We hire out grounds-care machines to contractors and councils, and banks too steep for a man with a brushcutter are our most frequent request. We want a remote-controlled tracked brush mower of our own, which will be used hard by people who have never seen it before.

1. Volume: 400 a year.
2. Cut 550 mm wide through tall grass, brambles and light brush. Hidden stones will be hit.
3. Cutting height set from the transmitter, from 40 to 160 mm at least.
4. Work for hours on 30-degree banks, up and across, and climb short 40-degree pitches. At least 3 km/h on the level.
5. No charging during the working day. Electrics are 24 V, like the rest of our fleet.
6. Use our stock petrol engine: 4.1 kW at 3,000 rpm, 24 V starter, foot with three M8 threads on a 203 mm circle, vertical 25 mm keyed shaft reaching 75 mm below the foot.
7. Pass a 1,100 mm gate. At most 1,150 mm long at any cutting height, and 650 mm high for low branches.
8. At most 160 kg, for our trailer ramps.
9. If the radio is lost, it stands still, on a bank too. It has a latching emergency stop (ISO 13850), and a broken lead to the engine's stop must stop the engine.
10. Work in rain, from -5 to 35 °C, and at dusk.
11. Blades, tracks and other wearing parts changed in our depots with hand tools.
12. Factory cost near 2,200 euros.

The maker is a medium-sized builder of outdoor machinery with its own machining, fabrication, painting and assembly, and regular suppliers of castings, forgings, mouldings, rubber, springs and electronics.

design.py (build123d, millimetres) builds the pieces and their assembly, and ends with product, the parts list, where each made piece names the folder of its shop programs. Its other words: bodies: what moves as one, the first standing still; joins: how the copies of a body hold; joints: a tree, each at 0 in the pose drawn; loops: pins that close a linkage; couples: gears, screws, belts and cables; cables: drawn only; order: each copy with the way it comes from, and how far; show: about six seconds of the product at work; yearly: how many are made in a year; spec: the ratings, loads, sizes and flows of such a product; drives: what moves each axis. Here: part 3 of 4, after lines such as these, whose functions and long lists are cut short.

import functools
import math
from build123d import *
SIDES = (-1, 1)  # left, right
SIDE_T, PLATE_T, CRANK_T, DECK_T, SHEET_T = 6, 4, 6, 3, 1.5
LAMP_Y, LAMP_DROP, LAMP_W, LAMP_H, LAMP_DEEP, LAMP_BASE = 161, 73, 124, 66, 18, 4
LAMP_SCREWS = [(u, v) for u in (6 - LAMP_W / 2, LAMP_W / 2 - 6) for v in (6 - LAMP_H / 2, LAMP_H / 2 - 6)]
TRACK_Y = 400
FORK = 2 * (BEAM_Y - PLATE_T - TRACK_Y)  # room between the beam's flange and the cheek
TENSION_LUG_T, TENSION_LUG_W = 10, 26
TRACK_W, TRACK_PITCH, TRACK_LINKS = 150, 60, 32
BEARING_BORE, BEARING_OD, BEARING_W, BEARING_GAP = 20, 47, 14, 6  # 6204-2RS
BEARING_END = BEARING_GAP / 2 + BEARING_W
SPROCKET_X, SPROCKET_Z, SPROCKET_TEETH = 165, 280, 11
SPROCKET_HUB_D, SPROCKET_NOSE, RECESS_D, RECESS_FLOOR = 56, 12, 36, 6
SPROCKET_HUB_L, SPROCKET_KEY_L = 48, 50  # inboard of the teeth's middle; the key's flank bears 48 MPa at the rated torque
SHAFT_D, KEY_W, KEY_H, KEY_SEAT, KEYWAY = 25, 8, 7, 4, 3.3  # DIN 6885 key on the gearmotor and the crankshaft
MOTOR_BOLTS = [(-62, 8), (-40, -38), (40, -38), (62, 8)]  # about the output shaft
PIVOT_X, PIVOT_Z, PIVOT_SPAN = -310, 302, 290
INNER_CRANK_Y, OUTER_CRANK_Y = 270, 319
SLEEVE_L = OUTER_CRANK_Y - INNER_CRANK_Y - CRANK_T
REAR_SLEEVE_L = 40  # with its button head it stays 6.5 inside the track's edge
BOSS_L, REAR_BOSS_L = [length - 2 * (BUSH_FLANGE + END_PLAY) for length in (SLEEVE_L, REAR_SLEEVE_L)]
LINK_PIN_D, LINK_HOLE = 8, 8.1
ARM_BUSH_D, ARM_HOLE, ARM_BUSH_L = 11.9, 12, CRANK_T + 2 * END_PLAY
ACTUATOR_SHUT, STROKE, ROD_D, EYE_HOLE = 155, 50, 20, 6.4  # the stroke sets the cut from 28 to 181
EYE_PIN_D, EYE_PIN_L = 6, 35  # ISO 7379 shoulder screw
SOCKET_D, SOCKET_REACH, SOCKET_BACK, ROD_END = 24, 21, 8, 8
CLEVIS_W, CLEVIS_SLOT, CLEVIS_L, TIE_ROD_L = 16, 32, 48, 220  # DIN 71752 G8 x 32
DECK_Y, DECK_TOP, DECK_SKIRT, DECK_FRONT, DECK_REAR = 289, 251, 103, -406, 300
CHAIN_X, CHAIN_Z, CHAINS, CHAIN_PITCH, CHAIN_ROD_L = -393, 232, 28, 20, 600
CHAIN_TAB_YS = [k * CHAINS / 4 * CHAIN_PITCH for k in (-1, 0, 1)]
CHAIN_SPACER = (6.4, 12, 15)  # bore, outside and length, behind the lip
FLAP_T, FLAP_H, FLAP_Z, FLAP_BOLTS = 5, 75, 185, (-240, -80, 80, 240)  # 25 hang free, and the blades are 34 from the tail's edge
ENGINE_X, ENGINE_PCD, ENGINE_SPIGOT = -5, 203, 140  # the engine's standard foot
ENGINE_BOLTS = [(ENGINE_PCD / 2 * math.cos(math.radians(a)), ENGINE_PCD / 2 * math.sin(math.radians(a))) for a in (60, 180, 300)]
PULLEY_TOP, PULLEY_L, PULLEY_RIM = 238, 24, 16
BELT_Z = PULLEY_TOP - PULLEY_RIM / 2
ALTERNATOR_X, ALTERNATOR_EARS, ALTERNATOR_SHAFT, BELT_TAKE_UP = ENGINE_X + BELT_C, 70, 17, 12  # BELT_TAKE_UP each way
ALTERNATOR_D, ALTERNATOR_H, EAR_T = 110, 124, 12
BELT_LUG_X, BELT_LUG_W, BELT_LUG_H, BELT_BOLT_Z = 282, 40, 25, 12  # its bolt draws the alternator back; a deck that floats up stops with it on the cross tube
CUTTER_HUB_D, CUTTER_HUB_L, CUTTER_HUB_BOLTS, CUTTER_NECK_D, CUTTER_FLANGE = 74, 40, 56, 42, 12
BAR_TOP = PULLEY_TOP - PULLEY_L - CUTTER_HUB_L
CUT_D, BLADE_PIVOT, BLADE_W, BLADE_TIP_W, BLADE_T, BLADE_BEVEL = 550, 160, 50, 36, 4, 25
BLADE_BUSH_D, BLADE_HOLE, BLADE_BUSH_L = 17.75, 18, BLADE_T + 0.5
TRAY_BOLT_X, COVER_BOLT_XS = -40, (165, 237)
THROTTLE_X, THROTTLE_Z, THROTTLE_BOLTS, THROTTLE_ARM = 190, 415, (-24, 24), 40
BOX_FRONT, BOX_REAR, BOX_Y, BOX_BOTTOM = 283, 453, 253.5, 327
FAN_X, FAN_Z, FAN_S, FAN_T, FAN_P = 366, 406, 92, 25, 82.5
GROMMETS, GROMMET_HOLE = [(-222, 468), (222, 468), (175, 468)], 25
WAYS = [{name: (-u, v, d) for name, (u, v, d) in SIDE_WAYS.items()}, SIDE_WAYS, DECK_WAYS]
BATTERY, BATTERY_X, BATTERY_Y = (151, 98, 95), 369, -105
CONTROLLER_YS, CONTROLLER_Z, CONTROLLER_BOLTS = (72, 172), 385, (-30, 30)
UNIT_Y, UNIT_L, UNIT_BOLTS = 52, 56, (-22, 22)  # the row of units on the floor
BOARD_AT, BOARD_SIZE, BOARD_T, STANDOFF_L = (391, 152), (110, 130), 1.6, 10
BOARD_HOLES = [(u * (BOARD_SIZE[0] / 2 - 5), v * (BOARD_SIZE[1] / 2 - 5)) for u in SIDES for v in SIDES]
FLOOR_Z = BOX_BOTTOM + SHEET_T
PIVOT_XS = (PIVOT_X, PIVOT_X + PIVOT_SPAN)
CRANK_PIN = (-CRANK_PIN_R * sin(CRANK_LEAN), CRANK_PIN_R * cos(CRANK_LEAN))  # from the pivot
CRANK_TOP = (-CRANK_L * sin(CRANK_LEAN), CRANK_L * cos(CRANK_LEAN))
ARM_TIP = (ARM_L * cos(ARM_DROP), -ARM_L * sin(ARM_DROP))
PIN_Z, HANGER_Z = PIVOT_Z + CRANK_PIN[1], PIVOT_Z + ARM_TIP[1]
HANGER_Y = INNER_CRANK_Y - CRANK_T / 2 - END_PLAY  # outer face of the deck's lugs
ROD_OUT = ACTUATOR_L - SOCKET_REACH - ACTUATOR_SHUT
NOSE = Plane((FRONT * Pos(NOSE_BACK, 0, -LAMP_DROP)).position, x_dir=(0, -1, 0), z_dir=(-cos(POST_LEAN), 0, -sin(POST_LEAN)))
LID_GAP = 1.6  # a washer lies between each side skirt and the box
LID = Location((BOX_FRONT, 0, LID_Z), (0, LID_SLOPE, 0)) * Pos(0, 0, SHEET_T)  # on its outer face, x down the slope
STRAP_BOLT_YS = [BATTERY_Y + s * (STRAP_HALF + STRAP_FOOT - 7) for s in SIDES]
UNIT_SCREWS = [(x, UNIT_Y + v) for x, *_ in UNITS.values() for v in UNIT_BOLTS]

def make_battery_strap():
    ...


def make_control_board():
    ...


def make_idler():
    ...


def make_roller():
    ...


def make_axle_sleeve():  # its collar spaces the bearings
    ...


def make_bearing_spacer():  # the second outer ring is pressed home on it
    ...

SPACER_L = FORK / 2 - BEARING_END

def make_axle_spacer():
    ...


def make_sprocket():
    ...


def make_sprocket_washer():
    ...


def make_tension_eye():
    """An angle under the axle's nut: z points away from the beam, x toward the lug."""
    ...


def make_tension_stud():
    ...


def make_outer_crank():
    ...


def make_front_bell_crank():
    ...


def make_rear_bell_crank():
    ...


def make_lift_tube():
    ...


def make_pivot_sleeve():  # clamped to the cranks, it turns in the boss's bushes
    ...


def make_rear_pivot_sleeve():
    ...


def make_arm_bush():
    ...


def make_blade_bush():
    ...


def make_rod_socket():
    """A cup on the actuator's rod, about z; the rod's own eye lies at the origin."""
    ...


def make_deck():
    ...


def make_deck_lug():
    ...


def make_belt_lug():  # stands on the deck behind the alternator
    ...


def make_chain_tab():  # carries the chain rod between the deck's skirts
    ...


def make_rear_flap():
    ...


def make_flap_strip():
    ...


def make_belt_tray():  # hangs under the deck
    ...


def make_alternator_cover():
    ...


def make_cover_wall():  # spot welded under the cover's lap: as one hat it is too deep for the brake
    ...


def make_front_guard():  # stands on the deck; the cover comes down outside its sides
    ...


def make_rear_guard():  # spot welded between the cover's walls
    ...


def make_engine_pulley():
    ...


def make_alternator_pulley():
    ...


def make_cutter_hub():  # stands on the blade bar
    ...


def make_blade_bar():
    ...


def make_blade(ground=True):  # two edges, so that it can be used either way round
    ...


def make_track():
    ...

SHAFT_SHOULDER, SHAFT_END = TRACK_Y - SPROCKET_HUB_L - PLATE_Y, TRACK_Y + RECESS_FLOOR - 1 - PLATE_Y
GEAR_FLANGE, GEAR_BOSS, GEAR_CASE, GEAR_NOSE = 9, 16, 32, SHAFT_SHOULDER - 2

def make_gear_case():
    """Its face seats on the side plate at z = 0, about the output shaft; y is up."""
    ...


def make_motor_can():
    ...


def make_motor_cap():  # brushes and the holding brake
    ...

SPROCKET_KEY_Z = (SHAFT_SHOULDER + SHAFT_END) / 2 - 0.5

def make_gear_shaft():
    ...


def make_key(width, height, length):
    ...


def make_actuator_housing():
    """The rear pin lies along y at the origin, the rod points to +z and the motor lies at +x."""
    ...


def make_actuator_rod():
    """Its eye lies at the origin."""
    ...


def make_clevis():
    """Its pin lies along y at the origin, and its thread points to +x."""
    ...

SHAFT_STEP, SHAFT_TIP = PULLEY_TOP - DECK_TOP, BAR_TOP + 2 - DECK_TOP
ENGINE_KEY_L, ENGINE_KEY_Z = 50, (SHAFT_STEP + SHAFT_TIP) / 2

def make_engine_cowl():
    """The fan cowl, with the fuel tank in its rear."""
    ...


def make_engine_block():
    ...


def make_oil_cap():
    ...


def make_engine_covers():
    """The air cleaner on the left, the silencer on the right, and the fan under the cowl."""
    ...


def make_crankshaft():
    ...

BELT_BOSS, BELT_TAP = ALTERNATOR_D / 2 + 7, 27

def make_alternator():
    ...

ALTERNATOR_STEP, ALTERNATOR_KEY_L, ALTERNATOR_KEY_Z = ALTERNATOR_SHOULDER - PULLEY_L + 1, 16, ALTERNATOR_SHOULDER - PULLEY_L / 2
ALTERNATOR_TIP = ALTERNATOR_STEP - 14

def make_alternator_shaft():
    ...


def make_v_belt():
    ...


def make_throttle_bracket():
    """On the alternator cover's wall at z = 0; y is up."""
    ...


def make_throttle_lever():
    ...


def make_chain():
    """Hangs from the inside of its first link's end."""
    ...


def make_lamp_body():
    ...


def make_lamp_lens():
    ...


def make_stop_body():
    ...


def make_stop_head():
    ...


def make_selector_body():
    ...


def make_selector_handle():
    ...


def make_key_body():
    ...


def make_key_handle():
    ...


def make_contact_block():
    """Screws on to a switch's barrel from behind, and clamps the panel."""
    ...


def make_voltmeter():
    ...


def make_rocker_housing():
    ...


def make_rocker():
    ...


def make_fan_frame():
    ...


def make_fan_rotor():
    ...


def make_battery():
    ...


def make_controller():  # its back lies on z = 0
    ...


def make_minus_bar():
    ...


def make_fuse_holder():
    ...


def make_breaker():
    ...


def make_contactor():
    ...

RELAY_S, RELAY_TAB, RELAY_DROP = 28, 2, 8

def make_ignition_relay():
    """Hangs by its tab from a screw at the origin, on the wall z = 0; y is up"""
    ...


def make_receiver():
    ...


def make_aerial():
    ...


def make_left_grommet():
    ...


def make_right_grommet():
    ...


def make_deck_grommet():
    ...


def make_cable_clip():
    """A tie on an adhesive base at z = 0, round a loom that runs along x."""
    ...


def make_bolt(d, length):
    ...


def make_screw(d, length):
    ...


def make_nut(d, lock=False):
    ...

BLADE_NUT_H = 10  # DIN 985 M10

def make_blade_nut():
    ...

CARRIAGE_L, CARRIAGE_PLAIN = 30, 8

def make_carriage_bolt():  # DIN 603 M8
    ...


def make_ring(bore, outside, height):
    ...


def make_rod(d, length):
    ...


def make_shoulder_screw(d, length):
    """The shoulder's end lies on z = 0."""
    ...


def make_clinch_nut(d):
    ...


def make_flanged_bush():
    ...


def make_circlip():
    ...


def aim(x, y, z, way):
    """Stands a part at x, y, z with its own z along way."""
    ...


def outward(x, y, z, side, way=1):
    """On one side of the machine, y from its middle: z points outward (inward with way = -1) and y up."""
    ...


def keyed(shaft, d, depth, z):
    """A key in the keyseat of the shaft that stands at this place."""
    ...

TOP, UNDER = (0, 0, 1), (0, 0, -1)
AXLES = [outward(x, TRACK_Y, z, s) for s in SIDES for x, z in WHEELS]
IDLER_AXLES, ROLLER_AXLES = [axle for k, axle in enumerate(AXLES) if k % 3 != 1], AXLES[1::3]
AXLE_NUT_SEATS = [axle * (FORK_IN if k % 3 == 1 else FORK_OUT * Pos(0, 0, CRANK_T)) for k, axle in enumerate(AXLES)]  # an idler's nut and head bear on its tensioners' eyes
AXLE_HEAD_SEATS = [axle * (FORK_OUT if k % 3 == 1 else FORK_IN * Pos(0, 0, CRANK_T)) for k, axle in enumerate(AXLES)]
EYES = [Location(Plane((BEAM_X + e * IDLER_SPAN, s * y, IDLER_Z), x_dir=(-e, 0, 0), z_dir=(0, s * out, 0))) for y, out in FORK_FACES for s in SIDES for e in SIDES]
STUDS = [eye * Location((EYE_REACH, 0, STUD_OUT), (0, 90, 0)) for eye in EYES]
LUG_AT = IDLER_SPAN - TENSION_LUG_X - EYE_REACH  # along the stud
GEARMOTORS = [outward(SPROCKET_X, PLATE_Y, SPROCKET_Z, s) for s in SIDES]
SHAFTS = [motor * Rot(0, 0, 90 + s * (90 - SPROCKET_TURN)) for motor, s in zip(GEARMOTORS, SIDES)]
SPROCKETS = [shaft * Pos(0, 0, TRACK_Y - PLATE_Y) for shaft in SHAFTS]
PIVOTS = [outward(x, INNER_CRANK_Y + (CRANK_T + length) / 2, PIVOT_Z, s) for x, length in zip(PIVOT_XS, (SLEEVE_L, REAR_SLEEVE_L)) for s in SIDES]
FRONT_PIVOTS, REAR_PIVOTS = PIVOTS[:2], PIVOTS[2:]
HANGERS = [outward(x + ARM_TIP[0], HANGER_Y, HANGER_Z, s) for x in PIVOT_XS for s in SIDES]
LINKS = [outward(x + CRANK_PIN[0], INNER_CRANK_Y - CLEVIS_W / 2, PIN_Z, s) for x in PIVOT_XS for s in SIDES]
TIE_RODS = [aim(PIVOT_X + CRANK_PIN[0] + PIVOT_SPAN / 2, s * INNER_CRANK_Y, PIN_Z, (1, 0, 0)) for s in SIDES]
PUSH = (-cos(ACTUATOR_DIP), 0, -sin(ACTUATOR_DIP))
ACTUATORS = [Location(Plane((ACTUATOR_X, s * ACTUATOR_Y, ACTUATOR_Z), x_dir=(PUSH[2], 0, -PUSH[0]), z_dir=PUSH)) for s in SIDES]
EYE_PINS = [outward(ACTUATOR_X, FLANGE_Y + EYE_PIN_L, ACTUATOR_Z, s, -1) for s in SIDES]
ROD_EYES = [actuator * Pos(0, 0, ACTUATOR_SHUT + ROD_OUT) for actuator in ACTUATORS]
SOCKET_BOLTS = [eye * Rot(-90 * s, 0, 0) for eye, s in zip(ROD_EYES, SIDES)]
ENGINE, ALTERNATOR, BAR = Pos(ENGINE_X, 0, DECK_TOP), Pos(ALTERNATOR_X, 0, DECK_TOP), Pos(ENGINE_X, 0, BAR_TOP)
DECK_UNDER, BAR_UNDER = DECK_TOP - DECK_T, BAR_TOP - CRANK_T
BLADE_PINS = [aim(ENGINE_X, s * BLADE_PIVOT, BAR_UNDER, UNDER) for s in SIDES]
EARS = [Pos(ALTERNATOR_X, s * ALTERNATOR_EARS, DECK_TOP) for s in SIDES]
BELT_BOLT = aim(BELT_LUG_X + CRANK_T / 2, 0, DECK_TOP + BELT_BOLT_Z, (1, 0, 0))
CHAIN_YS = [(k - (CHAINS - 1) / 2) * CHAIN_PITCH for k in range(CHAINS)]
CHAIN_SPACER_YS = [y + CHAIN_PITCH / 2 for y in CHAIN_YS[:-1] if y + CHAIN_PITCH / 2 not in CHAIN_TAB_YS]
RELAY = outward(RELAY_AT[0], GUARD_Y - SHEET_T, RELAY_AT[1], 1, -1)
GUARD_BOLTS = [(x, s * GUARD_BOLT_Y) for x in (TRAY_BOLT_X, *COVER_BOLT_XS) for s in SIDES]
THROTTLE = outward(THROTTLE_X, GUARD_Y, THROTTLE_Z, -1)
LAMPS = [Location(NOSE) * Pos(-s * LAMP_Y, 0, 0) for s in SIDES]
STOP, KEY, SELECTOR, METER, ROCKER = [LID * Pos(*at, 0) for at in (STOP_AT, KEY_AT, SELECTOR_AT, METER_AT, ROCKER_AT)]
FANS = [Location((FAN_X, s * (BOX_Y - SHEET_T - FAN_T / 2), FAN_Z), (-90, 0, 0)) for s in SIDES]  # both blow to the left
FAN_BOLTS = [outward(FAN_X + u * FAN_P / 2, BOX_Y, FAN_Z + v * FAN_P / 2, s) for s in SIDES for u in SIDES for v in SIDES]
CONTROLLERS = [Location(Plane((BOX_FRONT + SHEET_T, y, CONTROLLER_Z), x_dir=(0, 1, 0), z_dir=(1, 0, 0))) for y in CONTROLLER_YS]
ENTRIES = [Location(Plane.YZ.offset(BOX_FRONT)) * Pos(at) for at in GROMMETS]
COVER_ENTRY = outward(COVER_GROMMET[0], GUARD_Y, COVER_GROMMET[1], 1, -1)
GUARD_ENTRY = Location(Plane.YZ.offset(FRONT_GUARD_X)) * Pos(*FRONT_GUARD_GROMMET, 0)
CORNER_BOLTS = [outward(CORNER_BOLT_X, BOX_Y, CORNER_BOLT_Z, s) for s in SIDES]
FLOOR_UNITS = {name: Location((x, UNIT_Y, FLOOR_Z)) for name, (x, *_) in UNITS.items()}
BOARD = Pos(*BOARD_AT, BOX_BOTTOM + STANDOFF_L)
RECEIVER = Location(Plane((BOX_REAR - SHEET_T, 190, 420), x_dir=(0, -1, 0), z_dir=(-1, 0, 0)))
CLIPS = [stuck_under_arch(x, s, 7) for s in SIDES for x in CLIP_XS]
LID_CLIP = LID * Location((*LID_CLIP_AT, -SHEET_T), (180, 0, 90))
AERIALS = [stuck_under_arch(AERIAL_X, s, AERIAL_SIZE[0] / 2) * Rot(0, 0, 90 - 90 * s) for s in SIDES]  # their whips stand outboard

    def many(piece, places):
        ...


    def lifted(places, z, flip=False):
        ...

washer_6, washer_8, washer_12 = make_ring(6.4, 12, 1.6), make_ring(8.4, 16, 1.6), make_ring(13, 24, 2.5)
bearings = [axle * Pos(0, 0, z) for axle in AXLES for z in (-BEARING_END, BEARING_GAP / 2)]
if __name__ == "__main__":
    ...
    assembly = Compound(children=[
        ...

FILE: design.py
        *many(make_clinch_nut(6), lifted(CORNER_BOLTS, -SHEET_T, True)),  # Corner nut
        *many(washer_6, CORNER_BOLTS),  # Corner washer
        *many(make_bolt(6, 10), lifted(CORNER_BOLTS, LID_GAP + SHEET_T)),  # Corner bolt

        *many(make_idler(), IDLER_AXLES),  # Idler
        *many(make_roller(), ROLLER_AXLES),  # Roller
        *many(make_ring(28.7, BEARING_OD, BEARING_W), bearings),  # Bearing outer ring
        *many(make_ring(BEARING_BORE, 28.6, BEARING_W), bearings),  # Bearing inner ring
        *many(make_circlip(), lifted(AXLES, BEARING_END + 0.1)),  # Circlip
        *many(make_bearing_spacer(), AXLES),  # Bearing spacer
        *many(make_axle_sleeve(), AXLES),  # Axle sleeve
        *many(make_axle_spacer(), [axle * Pos(0, 0, e * (FORK - SPACER_L) / 2) for axle in AXLES for e in SIDES]),  # Axle spacer
        *many(make_bolt(12, 140), lifted([seat for k, seat in enumerate(AXLE_HEAD_SEATS) if k % 3 != 1], 2.5)),  # Idler bolt
        *many(make_bolt(12, 130), lifted(AXLE_HEAD_SEATS[1::3], 2.5)),  # Roller bolt
        *many(washer_12, AXLE_NUT_SEATS + AXLE_HEAD_SEATS),  # Axle washer
        *many(make_nut(12, True), lifted(AXLE_NUT_SEATS, 2.5)),  # Axle nut
        *many(make_tension_eye(), EYES),  # Tension eye
        *many(make_tension_stud(), STUDS),  # Tension stud
        *many(make_nut(10), lifted(STUDS, LUG_AT - TENSION_LUG_T / 2, True) + lifted(STUDS, LUG_AT + TENSION_LUG_T / 2)),  # Tension nut
        *many(make_gear_case(), GEARMOTORS),  # Gear case
        *many(make_motor_can(), GEARMOTORS),  # Motor can
        *many(make_motor_cap(), GEARMOTORS),  # Motor cap
        *many(make_gear_shaft(), SHAFTS),  # Gear shaft
        *many(make_bolt(8, 20), [motor * Location((u, v, -SIDE_T), (180, 0, 0)) for motor in GEARMOTORS for u, v in MOTOR_BOLTS]),  # Motor bolt
        *many(make_key(KEY_W, KEY_H, SPROCKET_KEY_L), [keyed(shaft, SHAFT_D, KEY_SEAT, SPROCKET_KEY_Z) for shaft in SHAFTS]),  # Sprocket key
        *many(make_sprocket(), SPROCKETS),  # Sprocket
        *many(make_sprocket_washer(), lifted(SPROCKETS, RECESS_FLOOR)),  # Sprocket washer
        *many(make_bolt(10, 30), lifted(SPROCKETS, RECESS_FLOOR + CRANK_T)),  # Sprocket bolt
        *many(make_track(), [Pos(0, s * TRACK_Y, 0) for s in SIDES]),  # Track

        *many(make_flanged_bush(), [place for e in (1, -1) for place in lifted(FRONT_PIVOTS, e * BOSS_L / 2, e < 0) + lifted(REAR_PIVOTS, e * REAR_BOSS_L / 2, e < 0)]),  # Pivot bush
        *many(make_pivot_sleeve(), FRONT_PIVOTS),  # Pivot sleeve
        *many(make_rear_pivot_sleeve(), REAR_PIVOTS),  # Rear pivot sleeve
        Location((PIVOT_X + CRANK_TOP[0], 0, PIVOT_Z + CRANK_TOP[1])) * make_lift_tube(),  # Lift tube-1
        *many(make_outer_crank(), [Pos(PIVOT_X, s * OUTER_CRANK_Y, PIVOT_Z) for s in SIDES]),  # Outer crank
        *many(make_front_bell_crank(), [Pos(PIVOT_X, s * INNER_CRANK_Y, PIVOT_Z) for s in SIDES]),  # Front bell crank
        *many(make_rear_bell_crank(), [Pos(PIVOT_XS[1], s * INNER_CRANK_Y, PIVOT_Z) for s in SIDES]),  # Rear bell crank
        *many(make_bolt(10, 70), lifted(FRONT_PIVOTS, SLEEVE_L / 2 + CRANK_T)),  # Front pivot bolt
        *many(make_screw(10, 60), lifted(REAR_PIVOTS, REAR_SLEEVE_L / 2)),  # Rear pivot bolt
        *many(make_nut(10, True), lifted(FRONT_PIVOTS, -SLEEVE_L / 2 - CRANK_T, True) + lifted(REAR_PIVOTS, -REAR_SLEEVE_L / 2 - CRANK_T, True)),  # Pivot nut
        *many(make_clevis(), [Location((x + CRANK_PIN[0], s * INNER_CRANK_Y, PIN_Z), (0, 0, a)) for x, a in zip(PIVOT_XS, (0, 180)) for s in SIDES]),  # Clevis
        *many(make_rod(8, TIE_ROD_L), lifted(TIE_RODS, TIE_ROD_L / 2)),  # Tie rod
        *many(make_nut(8), lifted(TIE_RODS, CLEVIS_L - PIVOT_SPAN / 2) + lifted(TIE_RODS, PIVOT_SPAN / 2 - CLEVIS_L, True)),  # Tie rod nut
        *many(make_shoulder_screw(LINK_PIN_D, 60), LINKS[:2]),  # Front link pin
        *many(make_shoulder_screw(LINK_PIN_D, CLEVIS_W), LINKS[2:]),  # Rear link pin
        *many(washer_6, lifted(LINKS, 0, True)),  # Link washer
        *many(make_nut(6, True), lifted(LINKS, -1.6, True)),  # Link nut
        *many(make_actuator_housing(), ACTUATORS),  # Actuator housing
        *many(make_actuator_rod(), ROD_EYES),  # Actuator rod
        *many(make_rod_socket(), ROD_EYES),  # Rod socket
        *many(make_screw(6, 30), lifted(SOCKET_BOLTS, SOCKET_D / 2)),  # Socket screw
        *many(make_nut(6), lifted(SOCKET_BOLTS, -SOCKET_D / 2, True)),  # Socket nut
        *many(make_shoulder_screw(EYE_PIN_D, EYE_PIN_L), EYE_PINS),  # Actuator pin
        *many(make_ring(5.3, 10, 1), lifted(EYE_PINS, 0, True)),  # Actuator washer
        *many(make_nut(5, True), lifted(EYE_PINS, -1, True)),  # Actuator nut
        *many(make_arm_bush(), HANGERS),  # Arm bush
        *many(make_bolt(8, 30), lifted(HANGERS, -CRANK_T, True)),  # Arm bolt
        *many(make_nut(8, True), lifted(HANGERS, ARM_BUSH_L + 3)),  # Arm nut

        Location((0, 0, 0)) * make_deck(),  # Deck-1
        *many(make_deck_lug(), [Pos(x + ARM_TIP[0], s * (HANGER_Y - CRANK_T / 2), HANGER_Z) for x in PIVOT_XS for s in SIDES]),  # Deck lug
        Location((BELT_LUG_X, 0, DECK_TOP)) * make_belt_lug(),  # Belt lug-1
        *many(make_chain_tab(), [Pos(CHAIN_X, y, CHAIN_Z) for y in CHAIN_TAB_YS]),  # Chain tab
        Location((CHAIN_X, CHAIN_ROD_L / 2, CHAIN_Z), (-90, 0, 0)) * make_rod(6, CHAIN_ROD_L),  # Chain rod-1
        *many(make_ring(6.4, 18, 1.6), [outward(CHAIN_X, DECK_Y, CHAIN_Z, s) for s in SIDES]),  # Chain rod washer
        *many(make_nut(6, True), [outward(CHAIN_X, DECK_Y + 1.6, CHAIN_Z, s) for s in SIDES]),  # Chain rod nut
        *many(make_chain(), [Pos(CHAIN_X, y, CHAIN_Z + 3) for y in CHAIN_YS]),  # Chain
        *many(make_ring(*CHAIN_SPACER), [outward(CHAIN_X, y - CHAIN_SPACER[2] / 2, CHAIN_Z, 1) for y in CHAIN_SPACER_YS]),  # Chain spacer
        Location((DECK_REAR, 0, FLAP_Z)) * make_rear_flap(),  # Rear flap-1
        Location((DECK_REAR + FLAP_T, 0, FLAP_Z)) * make_flap_strip(),  # Flap strip-1
        *many(make_bolt(6, 20), [aim(DECK_REAR - DECK_T, y, FLAP_Z, (-1, 0, 0)) for y in FLAP_BOLTS]),  # Flap bolt
        *many(make_nut(6, True), [aim(DECK_REAR + FLAP_T + DECK_T, y, FLAP_Z, (1, 0, 0)) for y in FLAP_BOLTS]),  # Flap nut
        ENGINE * make_engine_block(),  # Engine block-1
        ENGINE * make_engine_cowl(),  # Engine cowl-1
        ENGINE * make_engine_covers(),  # Engine covers-1
        ENGINE * make_oil_cap(),  # Oil cap-1
        ENGINE * make_crankshaft(),  # Crankshaft-1
        *many(make_bolt(8, 20), [aim(ENGINE_X + u, v, DECK_UNDER, UNDER) for u, v in ENGINE_BOLTS]),  # Engine bolt
        ALTERNATOR * make_alternator(),  # Alternator-1
        ALTERNATOR * make_alternator_shaft(),  # Alternator shaft-1
        *many(washer_12, lifted(EARS, -DECK_T, True)),  # Neck washer
        *many(make_carriage_bolt(), lifted(EARS, -DECK_T - 2.5, True)),  # Alternator bolt
        *many(washer_8, lifted(EARS, EAR_T)),  # Alternator washer
        *many(make_nut(8, True), lifted(EARS, EAR_T + 1.6)),  # Alternator nut
        BELT_BOLT * make_bolt(8, 40),  # Belt bolt-1
        BELT_BOLT * Pos(0, 0, ALTERNATOR_X + BELT_BOSS - BELT_LUG_X - CRANK_T / 2) * make_nut(8),  # Belt nut-1
        keyed(ALTERNATOR, ALTERNATOR_SHAFT, 3, ALTERNATOR_KEY_Z) * make_key(5, 5, ALTERNATOR_KEY_L),  # Alternator key-1
        Location((ALTERNATOR_X, 0, PULLEY_TOP - PULLEY_RIM), (180, 0, 0)) * make_alternator_pulley(),  # Alternator pulley-1
        aim(ALTERNATOR_X, 0, PULLEY_TOP - PULLEY_RIM, UNDER) * make_ring(10.5, 30, 2.5),  # Pulley washer-1
        aim(ALTERNATOR_X, 0, PULLEY_TOP - PULLEY_RIM - 2.5, UNDER) * make_nut(10),  # Pulley nut-1
        keyed(ENGINE, SHAFT_D, KEY_SEAT, ENGINE_KEY_Z) * make_key(KEY_W, KEY_H, ENGINE_KEY_L),  # Engine key-1
        Location((ENGINE_X, 0, PULLEY_TOP)) * make_engine_pulley(),  # Engine pulley-1
        Location((ENGINE_X, 0, BELT_Z)) * make_v_belt(),  # V-belt-1
        Location((0, 0, DECK_UNDER)) * make_belt_tray(),  # Belt tray-1
        Location((0, 0, DECK_TOP)) * make_alternator_cover(),  # Alternator cover-1
        Location((0, 0, DECK_TOP)) * make_cover_wall(),  # Cover wall-1
        Location((0, 0, DECK_TOP)) * make_front_guard(),  # Front guard-1
        Location((0, 0, DECK_TOP)) * make_rear_guard(),  # Rear guard-1
        *many(make_clinch_nut(6), [Pos(x, y, DECK_TOP + SHEET_T * (x != TRAY_BOLT_X)) for x, y in GUARD_BOLTS]),  # Guard nut
        *many(make_bolt(6, 12), [aim(x, y, DECK_UNDER - SHEET_T, UNDER) for x, y in GUARD_BOLTS]),  # Guard bolt
        RELAY * make_ignition_relay(),  # Ignition relay-1
        RELAY * Location((0, 0, -SHEET_T), (180, 0, 0)) * make_screw(5, 12),  # Relay screw-1
        RELAY * Pos(0, 0, RELAY_TAB) * make_nut(5, True),  # Relay nut-1
        THROTTLE * make_throttle_bracket(),  # Throttle bracket-1
        THROTTLE * make_throttle_lever(),  # Throttle lever-1
        *many(make_clinch_nut(5), [THROTTLE * Location((u, 0, -SHEET_T), (180, 0, 0)) for u in THROTTLE_BOLTS]),  # Throttle nut
        *many(make_screw(5, 8), [THROTTLE * Pos(u, 0, 2) for u in THROTTLE_BOLTS]),  # Throttle screw
        BAR * make_cutter_hub(),  # Cutter hub-1
        BAR * make_blade_bar(),  # Blade bar-1
        aim(ENGINE_X, 0, BAR_UNDER, UNDER) * make_bolt(10, 35),  # Cutter bolt-1
        *many(make_bolt(8, 16), [aim(ENGINE_X, s * CUTTER_HUB_BOLTS / 2, BAR_UNDER, UNDER) for s in SIDES]),  # Hub bolt
        *many(make_blade(), [Location((ENGINE_X, s * BLADE_PIVOT, BAR_UNDER - BLADE_BUSH_L), (0, 0, 90 * s)) for s in SIDES]),  # Blade
        *many(make_blade_bush(), BLADE_PINS),  # Blade bush
        *many(make_bolt(10, 25), lifted(BLADE_PINS, BLADE_BUSH_L + 3)),  # Blade bolt
        *many(make_blade_nut(), lifted(BLADE_PINS, -CRANK_T, True)),  # Blade nut

        *many(make_lamp_body(), LAMPS),  # Headlamp
        *many(make_lamp_lens(), LAMPS),  # Headlamp lens
        *many(make_screw(3.5, 9.5), [lamp * Pos(u, v, LAMP_BASE) for lamp in LAMPS for u, v in LAMP_SCREWS]),  # Lamp screw
        *many(make_cable_clip(), [*CLIPS, LID_CLIP]),  # Cable clip
        ENTRIES[0] * make_left_grommet(),  # Left grommet-1
        ENTRIES[1] * make_right_grommet(),  # Right grommet-1
        *many(make_deck_grommet(), [ENTRIES[2], COVER_ENTRY, GUARD_ENTRY]),  # Deck grommet
        *many(make_fan_frame(), FANS),  # Fan frame
        *many(make_fan_rotor(), FANS),  # Fan rotor
        *many(make_screw(4, 35), FAN_BOLTS),  # Fan screw
        *many(make_nut(4, True), lifted(FAN_BOLTS, -SHEET_T - FAN_T, True)),  # Fan nut
        *many(make_battery(), [Pos(BATTERY_X, BATTERY_Y + s * (BATTERY[1] / 2), FLOOR_Z) for s in SIDES]),  # Battery
        Location((BATTERY_X, BATTERY_Y, FLOOR_Z)) * make_battery_strap(),  # Battery strap-1
        *many(make_clinch_nut(5), [Pos(BATTERY_X, y, FLOOR_Z + SHEET_T) for y in STRAP_BOLT_YS]),  # Strap nut
        *many(make_screw(5, 8), [aim(BATTERY_X, y, BOX_BOTTOM, UNDER) for y in STRAP_BOLT_YS]),  # Strap screw
        *many(make_controller(), CONTROLLERS),  # Drive controller
        FLOOR_UNITS["minus bar"] * make_minus_bar(),  # Minus bar-1
        FLOOR_UNITS["fuse holder"] * make_fuse_holder(),  # Fuse holder-1
        FLOOR_UNITS["breaker"] * make_breaker(),  # Breaker-1
        FLOOR_UNITS["contactor"] * make_contactor(),  # Contactor-1
        *many(make_screw(4, 8), [aim(BOX_FRONT, y, CONTROLLER_Z + v, (-1, 0, 0)) for y in CONTROLLER_YS for v in CONTROLLER_BOLTS] + [aim(x, y, BOX_BOTTOM, UNDER) for x, y in UNIT_SCREWS]),  # Unit screw
        *many(make_ring(3, 4.2, STANDOFF_L), [BOARD * Pos(u, v, -STANDOFF_L) for u, v in BOARD_HOLES]),  # Standoff
        BOARD * make_control_board(),  # Control board-1
        *many(make_screw(3, 6), [BOARD * Pos(u, v, BOARD_T) for u, v in BOARD_HOLES]),  # Board screw
        RECEIVER * make_receiver(),  # Receiver-1
        *many(make_aerial(), AERIALS),  # Aerial
        STOP * make_stop_body(),  # Stop button body-1
        STOP * make_stop_head(),  # Stop button head-1
        STOP * Rot(0, 0, 90) * make_contact_block(),  # Stop button contacts-1
        KEY * make_key_body(),  # Main switch body-1
        KEY * Rot(0, 0, 30) * make_key_handle(),  # Main switch knob-1
        KEY * Rot(0, 0, 90) * make_contact_block(),  # Main switch contacts-1
        SELECTOR * make_selector_body(),  # Selector body-1
        SELECTOR * Rot(0, 0, 60) * make_selector_handle(),  # Selector handle-1
        SELECTOR * Rot(0, 0, 90) * make_contact_block(),  # Selector contacts-1
        METER * make_voltmeter(),  # Voltmeter-1

        ROCKER * make_rocker_housing(),  # Lamp switch housing-1
        ROCKER * make_rocker(),  # Lamp switch rocker-1
    ])


# ---------------------------------------------------------------- product
YELLOW, BLACK, BRIGHT = "#f7d408 paint", "black paint", "zinc steel"
S235, S355, DC01, CUTTING = "mild steel S235", "structural steel S355", "steel DC01", "free-cutting steel 11SMnPb30"


def made(material, finish, *names):
    return {name: {"folder": name.lower().replace(" ", "_"), "material": material, "finish": finish} for name in names}


def standard(what, *names, **more):
    return {name: {"bought": what, **more} for name in names}


def unit(what, material, finish, grams, *threads, **more):
    return {"bought": what, "material": material, "finish": finish, "grams": grams, **({"threads": list(threads)} if threads else {}), **more}


def thread(d, x, y, z0, z1, male=False):
    return {"male": male, "d": d, "pitch": {4: 0.7, 5: 0.8, 6: 1, 8: 1.25, 10: 1.5, 22: 1.5}[d], "from": [x, y, z0], "to": [x, y, z1]}


BEARING = "ball bearing 6204-2RS, 20 x 47 x 14, sealed"
GEARMOTOR = "geared dc motor 24 V 800 W, offset spur gearbox 32:1, 94 rpm, 75 N m, with holding brake"
ACTUATOR = "electric linear actuator 24 V 50 W, 1500 N, 6 mm/s, stroke 50, self-locking, end switches"
PETROL_ENGINE = "petrol engine: vertical-shaft four-stroke motor, 224 cc, 4.1 kW at a governed 3000 rpm, 24 V starter with solenoid, 1.2 l tank, shaft 25 mm"
DYNAMO = "alternator 28 V 1500 W with regulator"
HEADLAMP, FAN = "LED work lamp 24 V 9 W, IP67", "axial fan 92 x 92 x 25 with brushless motor, 24 V 3 W"
STOP_BUTTON, MAIN_SWITCH = "emergency stop button 22 mm, 40 mm head, latching, IP65", "rotary main switch 22 mm, off-on-start, 24 V 10 A, with rain cap"
SELECTOR_SWITCH, LAMP_SWITCH = "selector switch 22 mm, 2 positions, maintained, 24 V 10 A", "lit rocker switch 35 x 27, 24 V 16 A"
LEVER = "throttle control with friction pivot and T-knob"
BARREL, RING = thread(22, 0, 0, -14, 0, True), thread(22, 0, 0, -14, -SHEET_T)
FEET = [thread(4, 0, v, 0, 10) for v in UNIT_BOLTS]

PIECES = {
    **made(S355, YELLOW, "Left side plate", "Right side plate", "Plate rib", "Front knee", "Track beam", "Inner cheek", "Gusset", "Outer actuator lug", "Inner actuator lug"),
    **made(S235, YELLOW, "Tension lug", "Pivot boss", "Rear pivot boss", "Front post", "Rear post", "Arch", "Cross tube", "Box stay"),
    **made(DC01, YELLOW, "Hood", "Box tub", "Box end", "Box lid"),
    **made(S235, BLACK, "Lift tube", "Deck", "Chain tab", "Flap strip"),
    **made(S355, BLACK, "Outer crank", "Front bell crank", "Rear bell crank", "Deck lug", "Belt lug", "Blade bar"),
    **made(DC01, BLACK, "Belt tray", "Alternator cover", "Cover wall", "Front guard", "Rear guard", "Battery strap"),
    **made("cast iron", BLACK, "Idler", "Roller"),
    **made("ductile iron", BLACK, "Sprocket"),
    # Zinc plated and passivated black
    **made(S355, "blackened steel", "Sprocket washer"), **made(S235, "blackened steel", "Tension eye", "Tension stud"), **made(CUTTING, "blackened steel", "Rod socket"),
    **made(CUTTING, "zinc steel", "Axle sleeve", "Axle spacer", "Bearing spacer", "Pivot sleeve", "Rear pivot sleeve", "Engine pulley", "Alternator pulley"),
    **made("steel C45", "zinc steel", "Cutter hub", "Arm bush", "Blade bush"),
    **made("alloy steel 42CrMo4", BLACK, "Blade"),
    **made("rubber", "black rubber", "Rear flap"),
    **made("FR4", "green", "Control board"),
    **standard("ISO4017 M12x140", "Idler bolt"), **standard("ISO4017 M12x130", "Roller bolt"), **standard("ISO7089 M12", "Axle washer", "Neck washer"), **standard("ISO7040 M12", "Axle nut"),
    **standard("ISO4017 M10x70", "Front pivot bolt"), **standard("ISO7380 M10x60", "Rear pivot bolt"), **standard("ISO4017 M10x35", "Cutter bolt"),
    **standard("ISO4017 M10x30", "Sprocket bolt"), **standard("ISO4017 M10x25", "Blade bolt"),
    **standard("ISO4032 M10", "Tension nut", "Pulley nut"), **standard("ISO7040 M10", "Pivot nut"),
    **standard("ISO4017 M8x40", "Belt bolt"), **standard("ISO4017 M8x30", "Arm bolt"), **standard("ISO4017 M8x20", "Engine bolt", "Motor bolt"), **standard("ISO4017 M8x16", "Hub bolt"),
    **standard("ISO7089 M8", "Alternator washer"), **standard("ISO4032 M8", "Tie rod nut", "Belt nut"), **standard("ISO7040 M8", "Arm nut", "Alternator nut"), **standard(f"ROD M8x{TIE_ROD_L}", "Tie rod"),
    **standard("ISO4017 M6x20", "Flap bolt"), **standard("ISO4017 M6x12", "Guard bolt"), **standard("ISO4017 M6x10", "Corner bolt"), **standard("ISO7380 M6x30", "Socket screw", finish=BRIGHT),
    **standard("ISO7089 M6", "Link washer", "Corner washer"), **standard("ISO4032 M6", "Socket nut"), **standard("ISO7040 M6", "Link nut", "Chain rod nut", "Flap nut"),
    **standard(f"ROD M6x{CHAIN_ROD_L}", "Chain rod"), **standard("CLINCH M6", "Guard nut", "Corner nut"), **standard("CLINCH M5", "Lid nut", "Throttle nut", "Strap nut"),
    **standard("ISO7380 M5x12", "Relay screw"), **standard("ISO7380 M5x8", "Lid screw", "Throttle screw", "Strap screw"),
    **standard("ISO7089 M5", "Actuator washer"), **standard("ISO7040 M5", "Actuator nut", "Relay nut"),
    **standard("ISO7380 M4x35", "Fan screw", finish=BRIGHT), **standard("ISO7380 M4x8", "Unit screw", finish=BRIGHT), **standard("ISO10511 M4", "Fan nut"),
    **standard("TAPPING 3.5x9.5", "Lamp screw"), **standard("ISO7045 M3x6", "Board screw"), **standard(f"STANDOFF M3x{STANDOFF_L}", "Standoff"),
    "Bearing outer ring": unit(BEARING, "bearing steel", "bright steel", 80),
    "Bearing inner ring": unit(BEARING, "bearing steel", "bright steel", 27),
    "Circlip": unit("bore circlip DIN 472 47 x 1.75, groove 49.5 x 1.85", "spring steel", "blackened spring steel", 6.5, flexible=True),
    "Pulley washer": unit("large washer ISO 7093 M10 x 30", "steel", "zinc steel", 12),
    "Chain rod washer": unit("large washer ISO 7093 M6 x 18", "steel", "zinc steel", 2.8),
    "Chain spacer": unit("nylon spacer sleeve, bore 6.4, outside 12, 15 long", "pa66", "black plastic", 1.4),
    "Blade nut": unit("nylon-insert nut DIN 985 M10, class 10, 10 high", "steel", "zinc steel", 11, thread(10, 0, 0, 0, BLADE_NUT_H)),
    "Alternator bolt": unit("carriage bolt M8 x 30, DIN 603, class 4.6, zinc plated", "steel", "zinc steel", 16.5, thread(8, 0, 0, -CARRIAGE_L, -CARRIAGE_PLAIN, True)),
    "Sprocket key": unit("parallel key DIN6885 A 8 x 7 x 50, steel C45", "steel C45", "bright steel", 21),
    "Engine key": unit("parallel key DIN6885 A 8 x 7 x 50, steel C45", "steel C45", "bright steel", 21),
    "Alternator key": unit("parallel key DIN6885 A 5 x 5 x 16, steel C45", "steel C45", "bright steel", 3),
    "Pivot bush": unit("flanged plain bush 14 x 16 x 12, flange 22, plastic", "filled pa6 with solid lubricant", "dark grey plastic", 1.1),
    "Front link pin": unit("shoulder screw 8 x 60, M6, ISO 7379, 12.9", "alloy steel 12.9", "blackened steel", 31, thread(6, 0, 0, 0, -11, True)),
    "Rear link pin": unit("shoulder screw 8 x 16, M6, ISO 7379, 12.9", "alloy steel 12.9", "blackened steel", 14, thread(6, 0, 0, 0, -11, True)),
    "Actuator pin": unit("shoulder screw 6 x 35, M5, ISO 7379, 12.9", "alloy steel 12.9", "blackened steel", 12, thread(5, 0, 0, 0, -9.5, True)),
    "Clevis": unit("clevis DIN 71752 G8 x 32", "steel", "zinc steel", 54, {"male": False, "d": 8, "pitch": 1.25, "from": [CLEVIS_L, 0, 0], "to": [CLEVIS_SLOT, 0, 0]}),
    "Chain": unit("link chain DIN5685-C 4 x 32, 3 links, zinc-plated", "mild steel", "zinc steel", 25),
    "Track": unit(f"rubber track {TRACK_W} x {TRACK_PITCH} x {TRACK_LINKS}, steel cords and cores", "rubber", "#2c2c2e rubber", 10000),
    "V-belt": unit("cogged V-belt XPZ 670", "rubber", "black rubber", 45),
    "Gear case": unit(GEARMOTOR, "aluminium", "aluminium", 2300, *[thread(8, u, v, 0, GEAR_BOSS) for u, v in MOTOR_BOLTS]),
    "Motor can": unit(GEARMOTOR, "steel", BLACK, 3500),
    "Motor cap": unit(GEARMOTOR, "aluminium", "aluminium", 600),
    "Gear shaft": unit(GEARMOTOR, "steel", "bright steel", 400, thread(10, 0, 0, SHAFT_END, SHAFT_END - 26)),
    "Actuator housing": unit(ACTUATOR, "aluminium", "aluminium", 720),
    "Actuator rod": unit(ACTUATOR, "stainless steel", "chrome", 200),
    "Engine block": unit(PETROL_ENGINE, "aluminium", "#4b4d50 paint", 10900, *[thread(8, u, v, 0, 22) for u, v in ENGINE_BOLTS]),
    "Engine cowl": unit(PETROL_ENGINE, "pa6", "#34363c plastic", 1500),
    "Engine covers": unit(PETROL_ENGINE, "steel", BLACK, 1600),
    "Oil cap": unit(PETROL_ENGINE, "pa6", "#d99a2b plastic", 30),
    "Crankshaft": unit(PETROL_ENGINE, "steel", "bright steel", 900, thread(10, 0, 0, SHAFT_TIP, SHAFT_TIP + 32)),
    "Alternator": unit(DYNAMO, "aluminium", "#55575a paint", 3900,
                       {"male": False, "d": 8, "pitch": 1.25, "from": [BELT_BOSS, 0, BELT_BOLT_Z], "to": [BELT_BOSS - BELT_TAP, 0, BELT_BOLT_Z]}),
    "Alternator shaft": unit(DYNAMO, "steel", "bright steel", 420, thread(10, 0, 0, ALTERNATOR_STEP, ALTERNATOR_TIP, True)),
    "Throttle bracket": unit(LEVER, "steel", "zinc steel", 70),
    "Throttle lever": unit(LEVER, "steel", "black plastic", 70),
    "Headlamp": unit(HEADLAMP, "pc", "white plastic", 110),
    "Headlamp lens": unit(HEADLAMP, "pc", "clear", 45),
    "Cable clip": unit("cable tie on a self-adhesive base", "pa66", "black plastic", 1.5),
    **{f"{side} grommet": unit(f"split grommet for a {GROMMET_HOLE} mm hole in 1.5 mm, pierced for {len(ways)} cables", "rubber", "black rubber", 4) for side, ways in zip(("Left", "Right", "Deck"), WAYS)},
    "Fan frame": unit(FAN, "pbt", "black plastic", 55),
    "Fan rotor": unit(FAN, "pbt", "dark grey plastic", 34),
    "Battery": unit("sealed lead-acid battery 12 V 14 Ah, M5 terminals", "abs", "dark grey plastic", 4200),  # the largest pair that the box holds
    "Drive controller": unit("reversing dc motor controller 24 V, 50 A steady, 100 A peak, pulse input", "aluminium", "aluminium", 330, *[thread(4, 0, v, 0, 10) for v in CONTROLLER_BOLTS]),
    "Minus bar": unit("bus bar 200 A with three M6 studs, on an insulating base", "pa66", "black plastic", 60, *FEET),
    "Fuse holder": unit("battery fuse holder 32 V with a common stud and two bolt-down fuses, 70 A and 10 A", "pa66", "black plastic", 80, *FEET),
    "Breaker": unit("thermal circuit breaker 48 V 100 A", "bakelite", "black plastic", 110, *FEET),
    "Contactor": unit("dc contactor 24 V coil, 200 A", "pa66", "black plastic", 350, *FEET),
    "Ignition relay": unit("sealed changeover relay 24 V 20 A with a mounting tab", "pa66", "black plastic", 35),
    "Receiver": unit("radio receiver 2.4 GHz, 8 channels on a serial output, 5 V, two aerial inputs, with failsafe", "abs", "black plastic", 16),
    "Aerial": unit("quarter-wave whip antenna 2.4 GHz on a self-adhesive base, with coaxial lead", "abs", "black plastic", 6),
    "Stop button body": unit(STOP_BUTTON, "pa6", "yellow plastic", 14, BARREL),
    "Stop button head": unit(STOP_BUTTON, "pa6", "red plastic", 14),
    "Stop button contacts": unit("contact block with fixing ring, 22 mm, 2 NC, 24 V 10 A", "pa6", "grey plastic", 32, RING),
    "Main switch body": unit(MAIN_SWITCH, "pa6", "black plastic", 24, BARREL),
    "Main switch knob": unit(MAIN_SWITCH, "pa6", "black plastic", 12),
    "Main switch contacts": unit("contact block with fixing ring, 22 mm, 2 NO, 24 V 10 A", "pa6", "grey plastic", 32, RING),
    "Selector body": unit(SELECTOR_SWITCH, "zinc", "chrome", 30, BARREL),
    "Selector handle": unit(SELECTOR_SWITCH, "pa6", "black plastic", 7),
    "Selector contacts": unit("contact block with fixing ring, 22 mm, 1 NO 1 NC, 24 V 10 A", "pa6", "grey plastic", 32, RING),
    "Voltmeter": unit("snap-in battery voltmeter 8 to 60 V", "abs", "#454a52 plastic", 28),
    "Lamp switch housing": unit(LAMP_SWITCH, "pa66", "black plastic", 11),
    "Lamp switch rocker": unit(LAMP_SWITCH, "pc", "red plastic", 4),
}


def copies(name, *numbers):
    return [f"{name}-{n}" for n in numbers]


def every(name, count):
    return copies(name, *range(1, count + 1))


def each(names, *numbers):
    return [copy for name in names for copy in copies(name, *numbers)]


def point(place, *local):
    return [round(v, 3) for v in (place * Pos(*local)).position]


def way(place, *local):
    return [round(v, 5) for v in (place * Pos(*local)).position - place.position]


HANDS = [(1, "left", -1), (2, "right", 1)]  # a copy's number, its side's name and sign
WHEEL_NAMES = [f"{side} {wheel}" for _, side, _ in HANDS for wheel in ("front idler", "roller", "rear idler")]
WHEEL_COPIES = ["Idler-1", "Roller-1", "Idler-2", "Idler-3", "Roller-2", "Idler-4"]
LIFT_BAR = ["Lift tube-1", *each(["Outer crank", "Front bell crank"], 1, 2)]
BODIES = {
    "frame": [],  # it takes the tracks, which run round with their sprockets
    **{f"{side} sprocket": each(["Sprocket", "Gear shaft", "Sprocket key", "Sprocket washer", "Sprocket bolt"], n) for n, side, _ in HANDS},
    **{name: [WHEEL_COPIES[k], *each(["Circlip", "Bearing spacer"], k + 1), *copies("Bearing outer ring", 2 * k + 1, 2 * k + 2)] for k, name in enumerate(WHEEL_NAMES)},
    "lift bar": [*LIFT_BAR, *each(["Pivot sleeve", "Front pivot bolt", "Pivot nut", "Front link pin", "Link washer", "Link nut"], 1, 2)],
    **{f"{side} rear crank": each(["Rear bell crank", "Rear pivot sleeve", "Rear pivot bolt", "Rear link pin"], n) + each(["Pivot nut", "Link washer", "Link nut"], n + 2) for n, side, _ in HANDS},
    **{f"{side} tie rod": [f"Tie rod-{n}", *each(["Clevis", "Tie rod nut"], n, n + 2)] for n, side, _ in HANDS},
    **{f"{side} actuator": [f"Actuator housing-{n}"] for n, side, _ in HANDS},
    **{f"{side} actuator rod": each(["Actuator rod", "Rod socket", "Socket screw", "Socket nut"], n) for n, side, _ in HANDS},
    # The belt runs and the chains swing, though both are listed with the deck
    "deck": [*each(["Deck", "Chain rod", "Rear flap", "Flap strip", "Engine block", "Engine cowl", "Engine covers", "Oil cap", "Alternator", "V-belt", "Belt tray", "Alternator cover", "Cover wall", "Front guard", "Rear guard", "Throttle bracket"], 1),
             *each(["Belt lug", "Belt bolt", "Belt nut", "Ignition relay", "Relay screw", "Relay nut"], 1), "Deck grommet-2", "Deck grommet-3", *every("Chain spacer", len(CHAIN_SPACER_YS)),
             *each(["Chain rod washer", "Chain rod nut", "Neck washer", "Alternator bolt", "Alternator washer", "Alternator nut", "Throttle nut", "Throttle screw"], 1, 2), *each(["Engine bolt", "Chain tab"], 1, 2, 3),
             *each(["Deck lug", "Arm bush", "Arm bolt", "Arm nut", "Flap bolt", "Flap nut"], 1, 2, 3, 4), *every("Guard nut", 6), *every("Guard bolt", 6), *every("Chain", CHAINS)],
    "cutter": [*each(["Crankshaft", "Engine key", "Engine pulley", "Cutter hub", "Blade bar", "Cutter bolt"], 1), *each(["Hub bolt", "Blade bush", "Blade bolt", "Blade nut"], 1, 2)],
    **{f"{side} blade": [f"Blade-{n}"] for n, side, _ in HANDS},
    "alternator rotor": each(["Alternator shaft", "Alternator key", "Alternator pulley", "Pulley washer", "Pulley nut"], 1),
    "throttle lever": ["Throttle lever-1"],
    **{f"{side} fan": [f"Fan rotor-{n}"] for n, side, _ in HANDS},
    "stop head": ["Stop button head-1"], "main knob": ["Main switch knob-1"], "selector handle": ["Selector handle-1"], "rocker": ["Lamp switch rocker-1"],
}


def joined(how, *pairs):
    return [[a, b, how] for a, others in pairs for b in others]


PLATES = ["Left side plate-1", "Right side plate-1"]
GROMMET_COPIES = each(["Left grommet", "Right grommet", "Deck grommet"], 1)
JOINS = [
    *[join for n, _, _ in HANDS for join in joined(
        "weld", (PLATES[n - 1], [*each(["Plate rib", "Front knee", "Track beam", "Front post", "Rear post", "Outer actuator lug", "Inner actuator lug", "Pivot boss", "Rear pivot boss"], n),
                                 *copies("Gusset", 2 * n - 1, 2 * n)]),
        (f"Inner cheek-{n}", copies("Tension lug", 2 * n + 3, 2 * n + 4)),
        (f"Track beam-{n}", [f"Inner cheek-{n}", *each(["Gusset", "Tension lug"], 2 * n - 1, 2 * n)]), (f"Arch-{n}", [f"Front post-{n}", f"Rear post-{n}", "Hood-1"]),
        (f"Front post-{n}", ["Cross tube-1", "Hood-1"]), (f"Rear post-{n}", ["Cross tube-2", f"Box stay-{n}", f"Plate rib-{n}"]), (f"Box end-{n}", ["Box tub-1", f"Box stay-{n}"]))],
    *joined("weld", ("Cross tube-1", ["Hood-1", *every("Front knee", 2)]), ("Cross tube-2", ["Box tub-1"]), ("Lift tube-1", LIFT_BAR[1:]),
            ("Deck-1", [*every("Deck lug", 4), *every("Chain tab", 3), "Belt lug-1", "Front guard-1"]), ("Alternator cover-1", ["Cover wall-1", "Rear guard-1"]), ("Cover wall-1", ["Rear guard-1"]),
            *zip(every("Tension eye", len(EYES)), [[stud] for stud in every("Tension stud", len(EYES))])),
    *joined("press", *[(wheel, copies("Bearing outer ring", 2 * k + 1, 2 * k + 2)) for k, wheel in enumerate(WHEEL_COPIES)],
            *[(boss, copies("Pivot bush", n, n + 4)) for n, boss in enumerate(each(["Pivot boss", "Rear pivot boss"], 1, 2), 1)],
            *[(f"Box end-{n}", [f"Corner nut-{n}"]) for n, _, _ in HANDS],
            ("Box tub-1", every("Lid nut", 2) + every("Standoff", 4)), ("Battery strap-1", every("Strap nut", 2)), ("Deck-1", every("Guard nut", 2)),  # nuts and standoffs are self-clinching
            ("Alternator cover-1", copies("Guard nut", 3, 5) + every("Throttle nut", 2)), ("Cover wall-1", copies("Guard nut", 4, 6))),
    *joined("linked", ("Chain rod-1", every("Chain", CHAINS))),
    *joined("glue", ("Arch-1", [*copies("Cable clip", 1, 2, 3), "Aerial-1"]), ("Arch-2", [*copies("Cable clip", 4, 5, 6), "Aerial-2"]),
            ("Box lid-1", ["Cable clip-7"]), ("Box tub-1", ["Receiver-1"]),  # these sit on foam tape
            *[(f"Headlamp-{n}", [f"Headlamp lens-{n}"]) for n, _, _ in HANDS]),
    # Thread locker, on the screws and plain nuts that the engine and the drives shake
    *joined("glue", ("Crankshaft-1", ["Cutter bolt-1"]), ("Cutter hub-1", every("Hub bolt", 2)), ("Engine block-1", every("Engine bolt", 3)),
            *[(f"Guard nut-{n}", [f"Guard bolt-{n}"]) for n in range(1, len(GUARD_BOLTS) + 1)],
            ("Alternator shaft-1", ["Pulley nut-1"]), *[pair for n, _, _ in HANDS for pair in (
                (f"Gear shaft-{n}", [f"Sprocket bolt-{n}"]), (f"Gear case-{n}", copies("Motor bolt", *range(4 * n - 3, 4 * n + 1))), (f"Socket screw-{n}", [f"Socket nut-{n}"]))]),
    *joined("snap", ("Box lid-1", ["Voltmeter-1", "Lamp switch housing-1"]), ("Box tub-1", GROMMET_COPIES), ("Cover wall-1", ["Deck grommet-2"]), ("Front guard-1", ["Deck grommet-3"]),
            *[(wheel, [f"Circlip-{k + 1}"]) for k, wheel in enumerate(WHEEL_COPIES)]),
]

X, Y, Z = [1, 0, 0], [0, 1, 0], [0, 0, 1]


def hinge(name, on, moves, at, axis, **more):
    return {"name": name, "type": "hinge", "on": on, "moves": moves, "at": list(at), "axis": list(axis), **more}


def slide(name, on, moves, at, axis, **more):
    return {**hinge(name, on, moves, at, axis, **more), "type": "slide"}


def pin(first, second, place):
    return {"between": [first, second], "at": point(place, 0, 0, 0), "axis": Y}


AHEAD = [0, -1, 0]  # a wheel that turns about this drives the mower forward
JOINTS = [
    *[hinge(f"{side} track", "frame", f"{side} sprocket", (SPROCKET_X, s * TRACK_Y, SPROCKET_Z), AHEAD) for _, side, s in HANDS],
    *[hinge(name, "frame", name, point(axle, 0, 0, 0), AHEAD) for name, axle in zip(WHEEL_NAMES, AXLES)],
    hinge("lift bar", "frame", "lift bar", (PIVOT_X, 0, PIVOT_Z), Y),
    hinge("deck hanger", "lift bar", "deck", (PIVOT_X + ARM_TIP[0], 0, HANGER_Z), Y),
    *[joint for n, side, s in HANDS for joint in (
        hinge(f"{side} rear crank", "frame", f"{side} rear crank", point(PIVOTS[n + 1], 0, 0, 0), Y),
        hinge(f"{side} tie rod", "lift bar", f"{side} tie rod", point(LINKS[n - 1], 0, 0, CLEVIS_W / 2), Y),
        hinge(f"{side} actuator eye", "frame", f"{side} actuator", point(ACTUATORS[n - 1], 0, 0, 0), Y),
        slide(f"{side} lift", f"{side} actuator", f"{side} actuator rod", point(ROD_EYES[n - 1], 0, 0, 0), PUSH, range=[-ROD_OUT, STROKE - ROD_OUT]),
        hinge(f"{side} blade", "cutter", f"{side} blade", point(BLADE_PINS[n - 1], 0, 0, 0), Z, holds_by="load"),  # its own speed holds it out
        hinge(f"{side} fan", "frame", f"{side} fan", point(FANS[n - 1], 0, 0, 0), Y))],
    hinge("cutter", "deck", "cutter", (ENGINE_X, 0, BAR_TOP), UNDER),
    hinge("alternator", "deck", "alternator rotor", (ALTERNATOR_X, 0, BELT_Z), UNDER),
    hinge("throttle", "deck", "throttle lever", point(THROTTLE, 0, 0, 16), Y, range=[-25, 5], holds_by=["Throttle lever-1", "Throttle bracket-1"]),
    slide("stop button", "frame", "stop head", point(STOP, 0, 0, 0), way(LID, 0, 0, -1), range=[0, 5], holds_by=["Stop button head-1", "Stop button body-1"]),
    hinge("main switch", "frame", "main knob", point(KEY, 0, 0, 0), way(LID, 0, 0, 1), range=[-45, 45], holds_by=["Main switch knob-1", "Main switch body-1"]),  # it springs back from start, at 45
    hinge("selector", "frame", "selector handle", point(SELECTOR, 0, 0, 0), way(LID, 0, 0, 1), range=[-90, 0], holds_by=["Selector handle-1", "Selector body-1"]),
    hinge("lamp switch", "frame", "rocker", point(ROCKER, 0, 0, 0), Y, range=[0, 16], holds_by=["Lamp switch rocker-1", "Lamp switch housing-1"]),
]
LOOPS = [loop for n, side, _ in HANDS for loop in (  # the deck's weight keeps the crank's pin at the back of the socket's slot, so it counts as a plain pin
    pin(f"{side} actuator rod", "lift bar", ROD_EYES[n - 1] * Pos(0, 0, SOCKET_REACH)),
    pin(f"{side} tie rod", f"{side} rear crank", LINKS[n + 1] * Pos(0, 0, CLEVIS_W / 2)),
    pin(f"{side} rear crank", "deck", HANGERS[n + 1] * Pos(0, 0, CRANK_T / 2)))]
COUPLES = [
    *[{"follows": name, "drive": f"{HANDS[k // 3][1]} track", "between": [WHEEL_COPIES[k], f"Sprocket-{k // 3 + 1}"], "belt": f"Track-{k // 3 + 1}"} for k, name in enumerate(WHEEL_NAMES)],
    {"follows": "alternator", "drive": "cutter", "between": ["Alternator pulley-1", "Engine pulley-1"], "belt": "V-belt-1"},
]
DRIVES = [
    *[drive for n, side, _ in HANDS for drive in (
        {"joint": f"{side} track", "by": [f"Gear case-{n}", f"Gear shaft-{n}"], "rated": 75, "peak": 150, "speed": 564, "brake": True},
        {"joint": f"{side} lift", "by": [f"Actuator housing-{n}", f"Actuator rod-{n}"], "rated": 1500, "peak": 1500, "speed": 6, "brake": True},
        {"joint": f"{side} fan", "by": [f"Fan frame-{n}", f"Fan rotor-{n}"], "rated": 0.005, "peak": 0.008, "speed": 18000})],
    {"joint": "cutter", "by": ["Engine block-1", "Crankshaft-1"], "rated": 13, "peak": 14, "speed": 18000},
]


# ---------------------------------------------------------------- order of assembly
def put(names, side=None, travel=40, **more):
    step = {"put": [names] if isinstance(names, str) else list(names), **more}
    return {**step, "from": list(side), "travel": travel} if side else step


def group(name, *steps):
    return {"group": name, "steps": list(steps)}


FORE, AFT = (-1, 0, 0), (1, 0, 0)


def side_frame(n, side, s):
    out, pair = (0, s, 0), (2 * n - 1, 2 * n)
    return group(f"{side} frame", put(PLATES[n - 1]), put(each(["Pivot boss", "Rear pivot boss"], n), out, 60), put(f"Track beam-{n}", out), put(f"Inner cheek-{n}", UNDER, 100),
                 put(copies("Tension lug", 2 * n + 3, 2 * n + 4), UNDER, 60),
                 put(each(["Gusset", "Tension lug"], *pair), out, 60), put(f"Outer actuator lug-{n}", out), put(f"Inner actuator lug-{n}", TOP),
                 put(f"Front post-{n}", FORE), put(f"Rear post-{n}", (0, -s, 0)), put(f"Plate rib-{n}", (0, -s, 0)), put(f"Arch-{n}", TOP, 80))


def wheel_steps(k, s):
    out, back, n = (0, s, 0), (0, -s, 0), k + 1
    rings = lambda m: each(["Bearing outer ring", "Bearing inner ring"], m)
    # The bearings go in one by one, under a flat drift that bears on both rings.
    steps = [group(WHEEL_NAMES[k], put(WHEEL_COPIES[k]), put(rings(2 * n - 1), out, 50), put(f"Bearing spacer-{n}", out, 35), put(f"Axle sleeve-{n}", out, 80), put(rings(2 * n), out, 50),
                   put(f"Circlip-{n}", out, 35), put(f"Axle spacer-{2 * n - 1}", back), put(f"Axle spacer-{2 * n}", out)),
             put(f"@{WHEEL_NAMES[k]}", UNDER, 140)]
    if k % 3 == 1:
        return [*steps, put(f"Axle washer-{n + 6}", out), put(f"Roller bolt-{k // 3 + 1}", out, 140), put(f"Axle washer-{n}", back), put(f"Axle nut-{n}", back)]
    idler, end = 2 * (k // 3) + k % 3 // 2 + 1, k % 3 - 1
    for m in (idler, idler + 4):
        steps += [group(f"tensioner {m}", put(f"Tension eye-{m}"), put(f"Tension stud-{m}", (-end, 0, 0)), put(f"Tension nut-{m}", (-end, 0, 0), 90)),
                  put(f"@tensioner {m}", (end, 0, 0), 90), put(f"Tension nut-{m + 8}", (-end, 0, 0), 70)]
    return [*steps, put(f"Axle washer-{n + 6}", back), put(f"Idler bolt-{idler}", back, 150), put(f"Axle washer-{n}", out), put(f"Axle nut-{n}", out)]


def pivot_steps(n, side, s):
    out, back = (0, s, 0), (0, -s, 0)
    return [put(f"Front pivot bolt-{n}", out, 80), put(f"Rear bell crank-{n}", back), put(f"Rear pivot bolt-{n}", out, 80), put(copies("Pivot nut", n, n + 2), back),
            group(f"{side} actuator", put(each(["Actuator housing", "Actuator rod"], n)), put(f"Rod socket-{n}", PUSH), put(f"Socket screw-{n}", out), put(f"Socket nut-{n}", back)),
            put(f"@{side} actuator", turn={"at": point(LINKS[n - 1], 0, 0, 0), "axis": Y, "angle": -14}, path=[[64, 0, 0], [0, 200 * s, 0]]),
            put(f"Actuator pin-{n}", back, 55), put(f"Actuator washer-{n}", out), put(f"Actuator nut-{n}", out),
            group(f"{side} tie rod", put(f"Tie rod-{n}"), put(f"Tie rod nut-{n}", FORE), put(f"Tie rod nut-{n + 2}", AFT), put(f"Clevis-{n}", FORE), put(f"Clevis-{n + 2}", AFT)),
            put(f"@{side} tie rod", path=[[0, 0, 25], [60, 0, 0], [0, -100 * s, 0], [0, 0, -300]]), put(f"Rear link pin-{n}", out),
            put(f"Front link pin-{n}", out, 80), put(copies("Link washer", n, n + 2), back), put(copies("Link nut", n, n + 2), back)]


def drive_steps(n, side, s):
    out = (0, s, 0)
    return [put(each(["Gear case", "Motor can", "Motor cap", "Gear shaft"], n), out, 260), put(copies("Motor bolt", *range(4 * n - 3, 4 * n + 1)), (0, -s, 0)),
            put(f"Sprocket key-{n}", way(SHAFTS[n - 1], 1, 0, 0), 15), put(f"Sprocket-{n}", out, 60), put(f"Sprocket washer-{n}", out), put(f"Sprocket bolt-{n}", out)]


LID_UP, NOSE_OUT = way(LID, 0, 0, 1), way(Location(NOSE), 0, 0, 1)
ORDER = [
    *[side_frame(*hand) for hand in HANDS],
    group("box", put("Box tub-1"), put(every("Lid nut", 2), FORE, 15), put(every("Standoff", 4), UNDER, 20), put("Box end-1", (0, -1, 0)), put("Box end-2", Y),
          put("Corner nut-1", Y, 10), put("Corner nut-2", (0, -1, 0), 10)),
    put("@left frame"), put(every("Cross tube", 2), Y), put("@right frame", Y), put(every("Front knee", 2), path=[[3, 0, 0], [0, 0, -80]]),
    put("Hood-1", (-1, 0, 1), 120), put("@box", AFT, 60), put(every("Box stay", 2), AFT),
    *[step for k in range(6) for step in wheel_steps(k, SIDES[k // 3])],
    *[step for n, _, s in HANDS for step in (put(copies("Pivot bush", n, n + 2), (0, s, 0), 20), put(copies("Pivot bush", n + 4, n + 6), (0, -s, 0), 20), put(each(["Pivot sleeve", "Rear pivot sleeve"], n), (0, s, 0), 60))],
    group("lift bar", put("Lift tube-1"), put("Front bell crank-1", (0, -1, 0), 70), put("Front bell crank-2", Y, 70), put("Outer crank-1", (0, -1, 0)), put("Outer crank-2", Y)),
    put("@lift bar", path=[[120, 0, 0], [180, 0, 120], [0, -700, 0]]),
    *[step for hand in HANDS for step in drive_steps(*hand) + pivot_steps(*hand)],
    group("cutter", put("Blade bar-1"), put("Cutter hub-1", TOP), put(every("Hub bolt", 2), UNDER), put(every("Blade", 2), UNDER), put(every("Blade bush", 2), UNDER),
          put(every("Blade bolt", 2), UNDER), put(every("Blade nut", 2), TOP)),
    group("cover", put("Alternator cover-1"), put("Cover wall-1", UNDER), put("Rear guard-1", AFT), put(copies("Guard nut", 3, 4, 5, 6), TOP, 10), put(every("Throttle nut", 2), Y, 10),
          put(["Throttle bracket-1", "Throttle lever-1"], (0, -1, 0)), put(every("Throttle screw", 2), (0, -1, 0)),
          put("Ignition relay-1", (0, -1, 0)), put("Relay screw-1", Y), put("Relay nut-1", (0, -1, 0), 15), put("Deck grommet-2", Y, 15)),
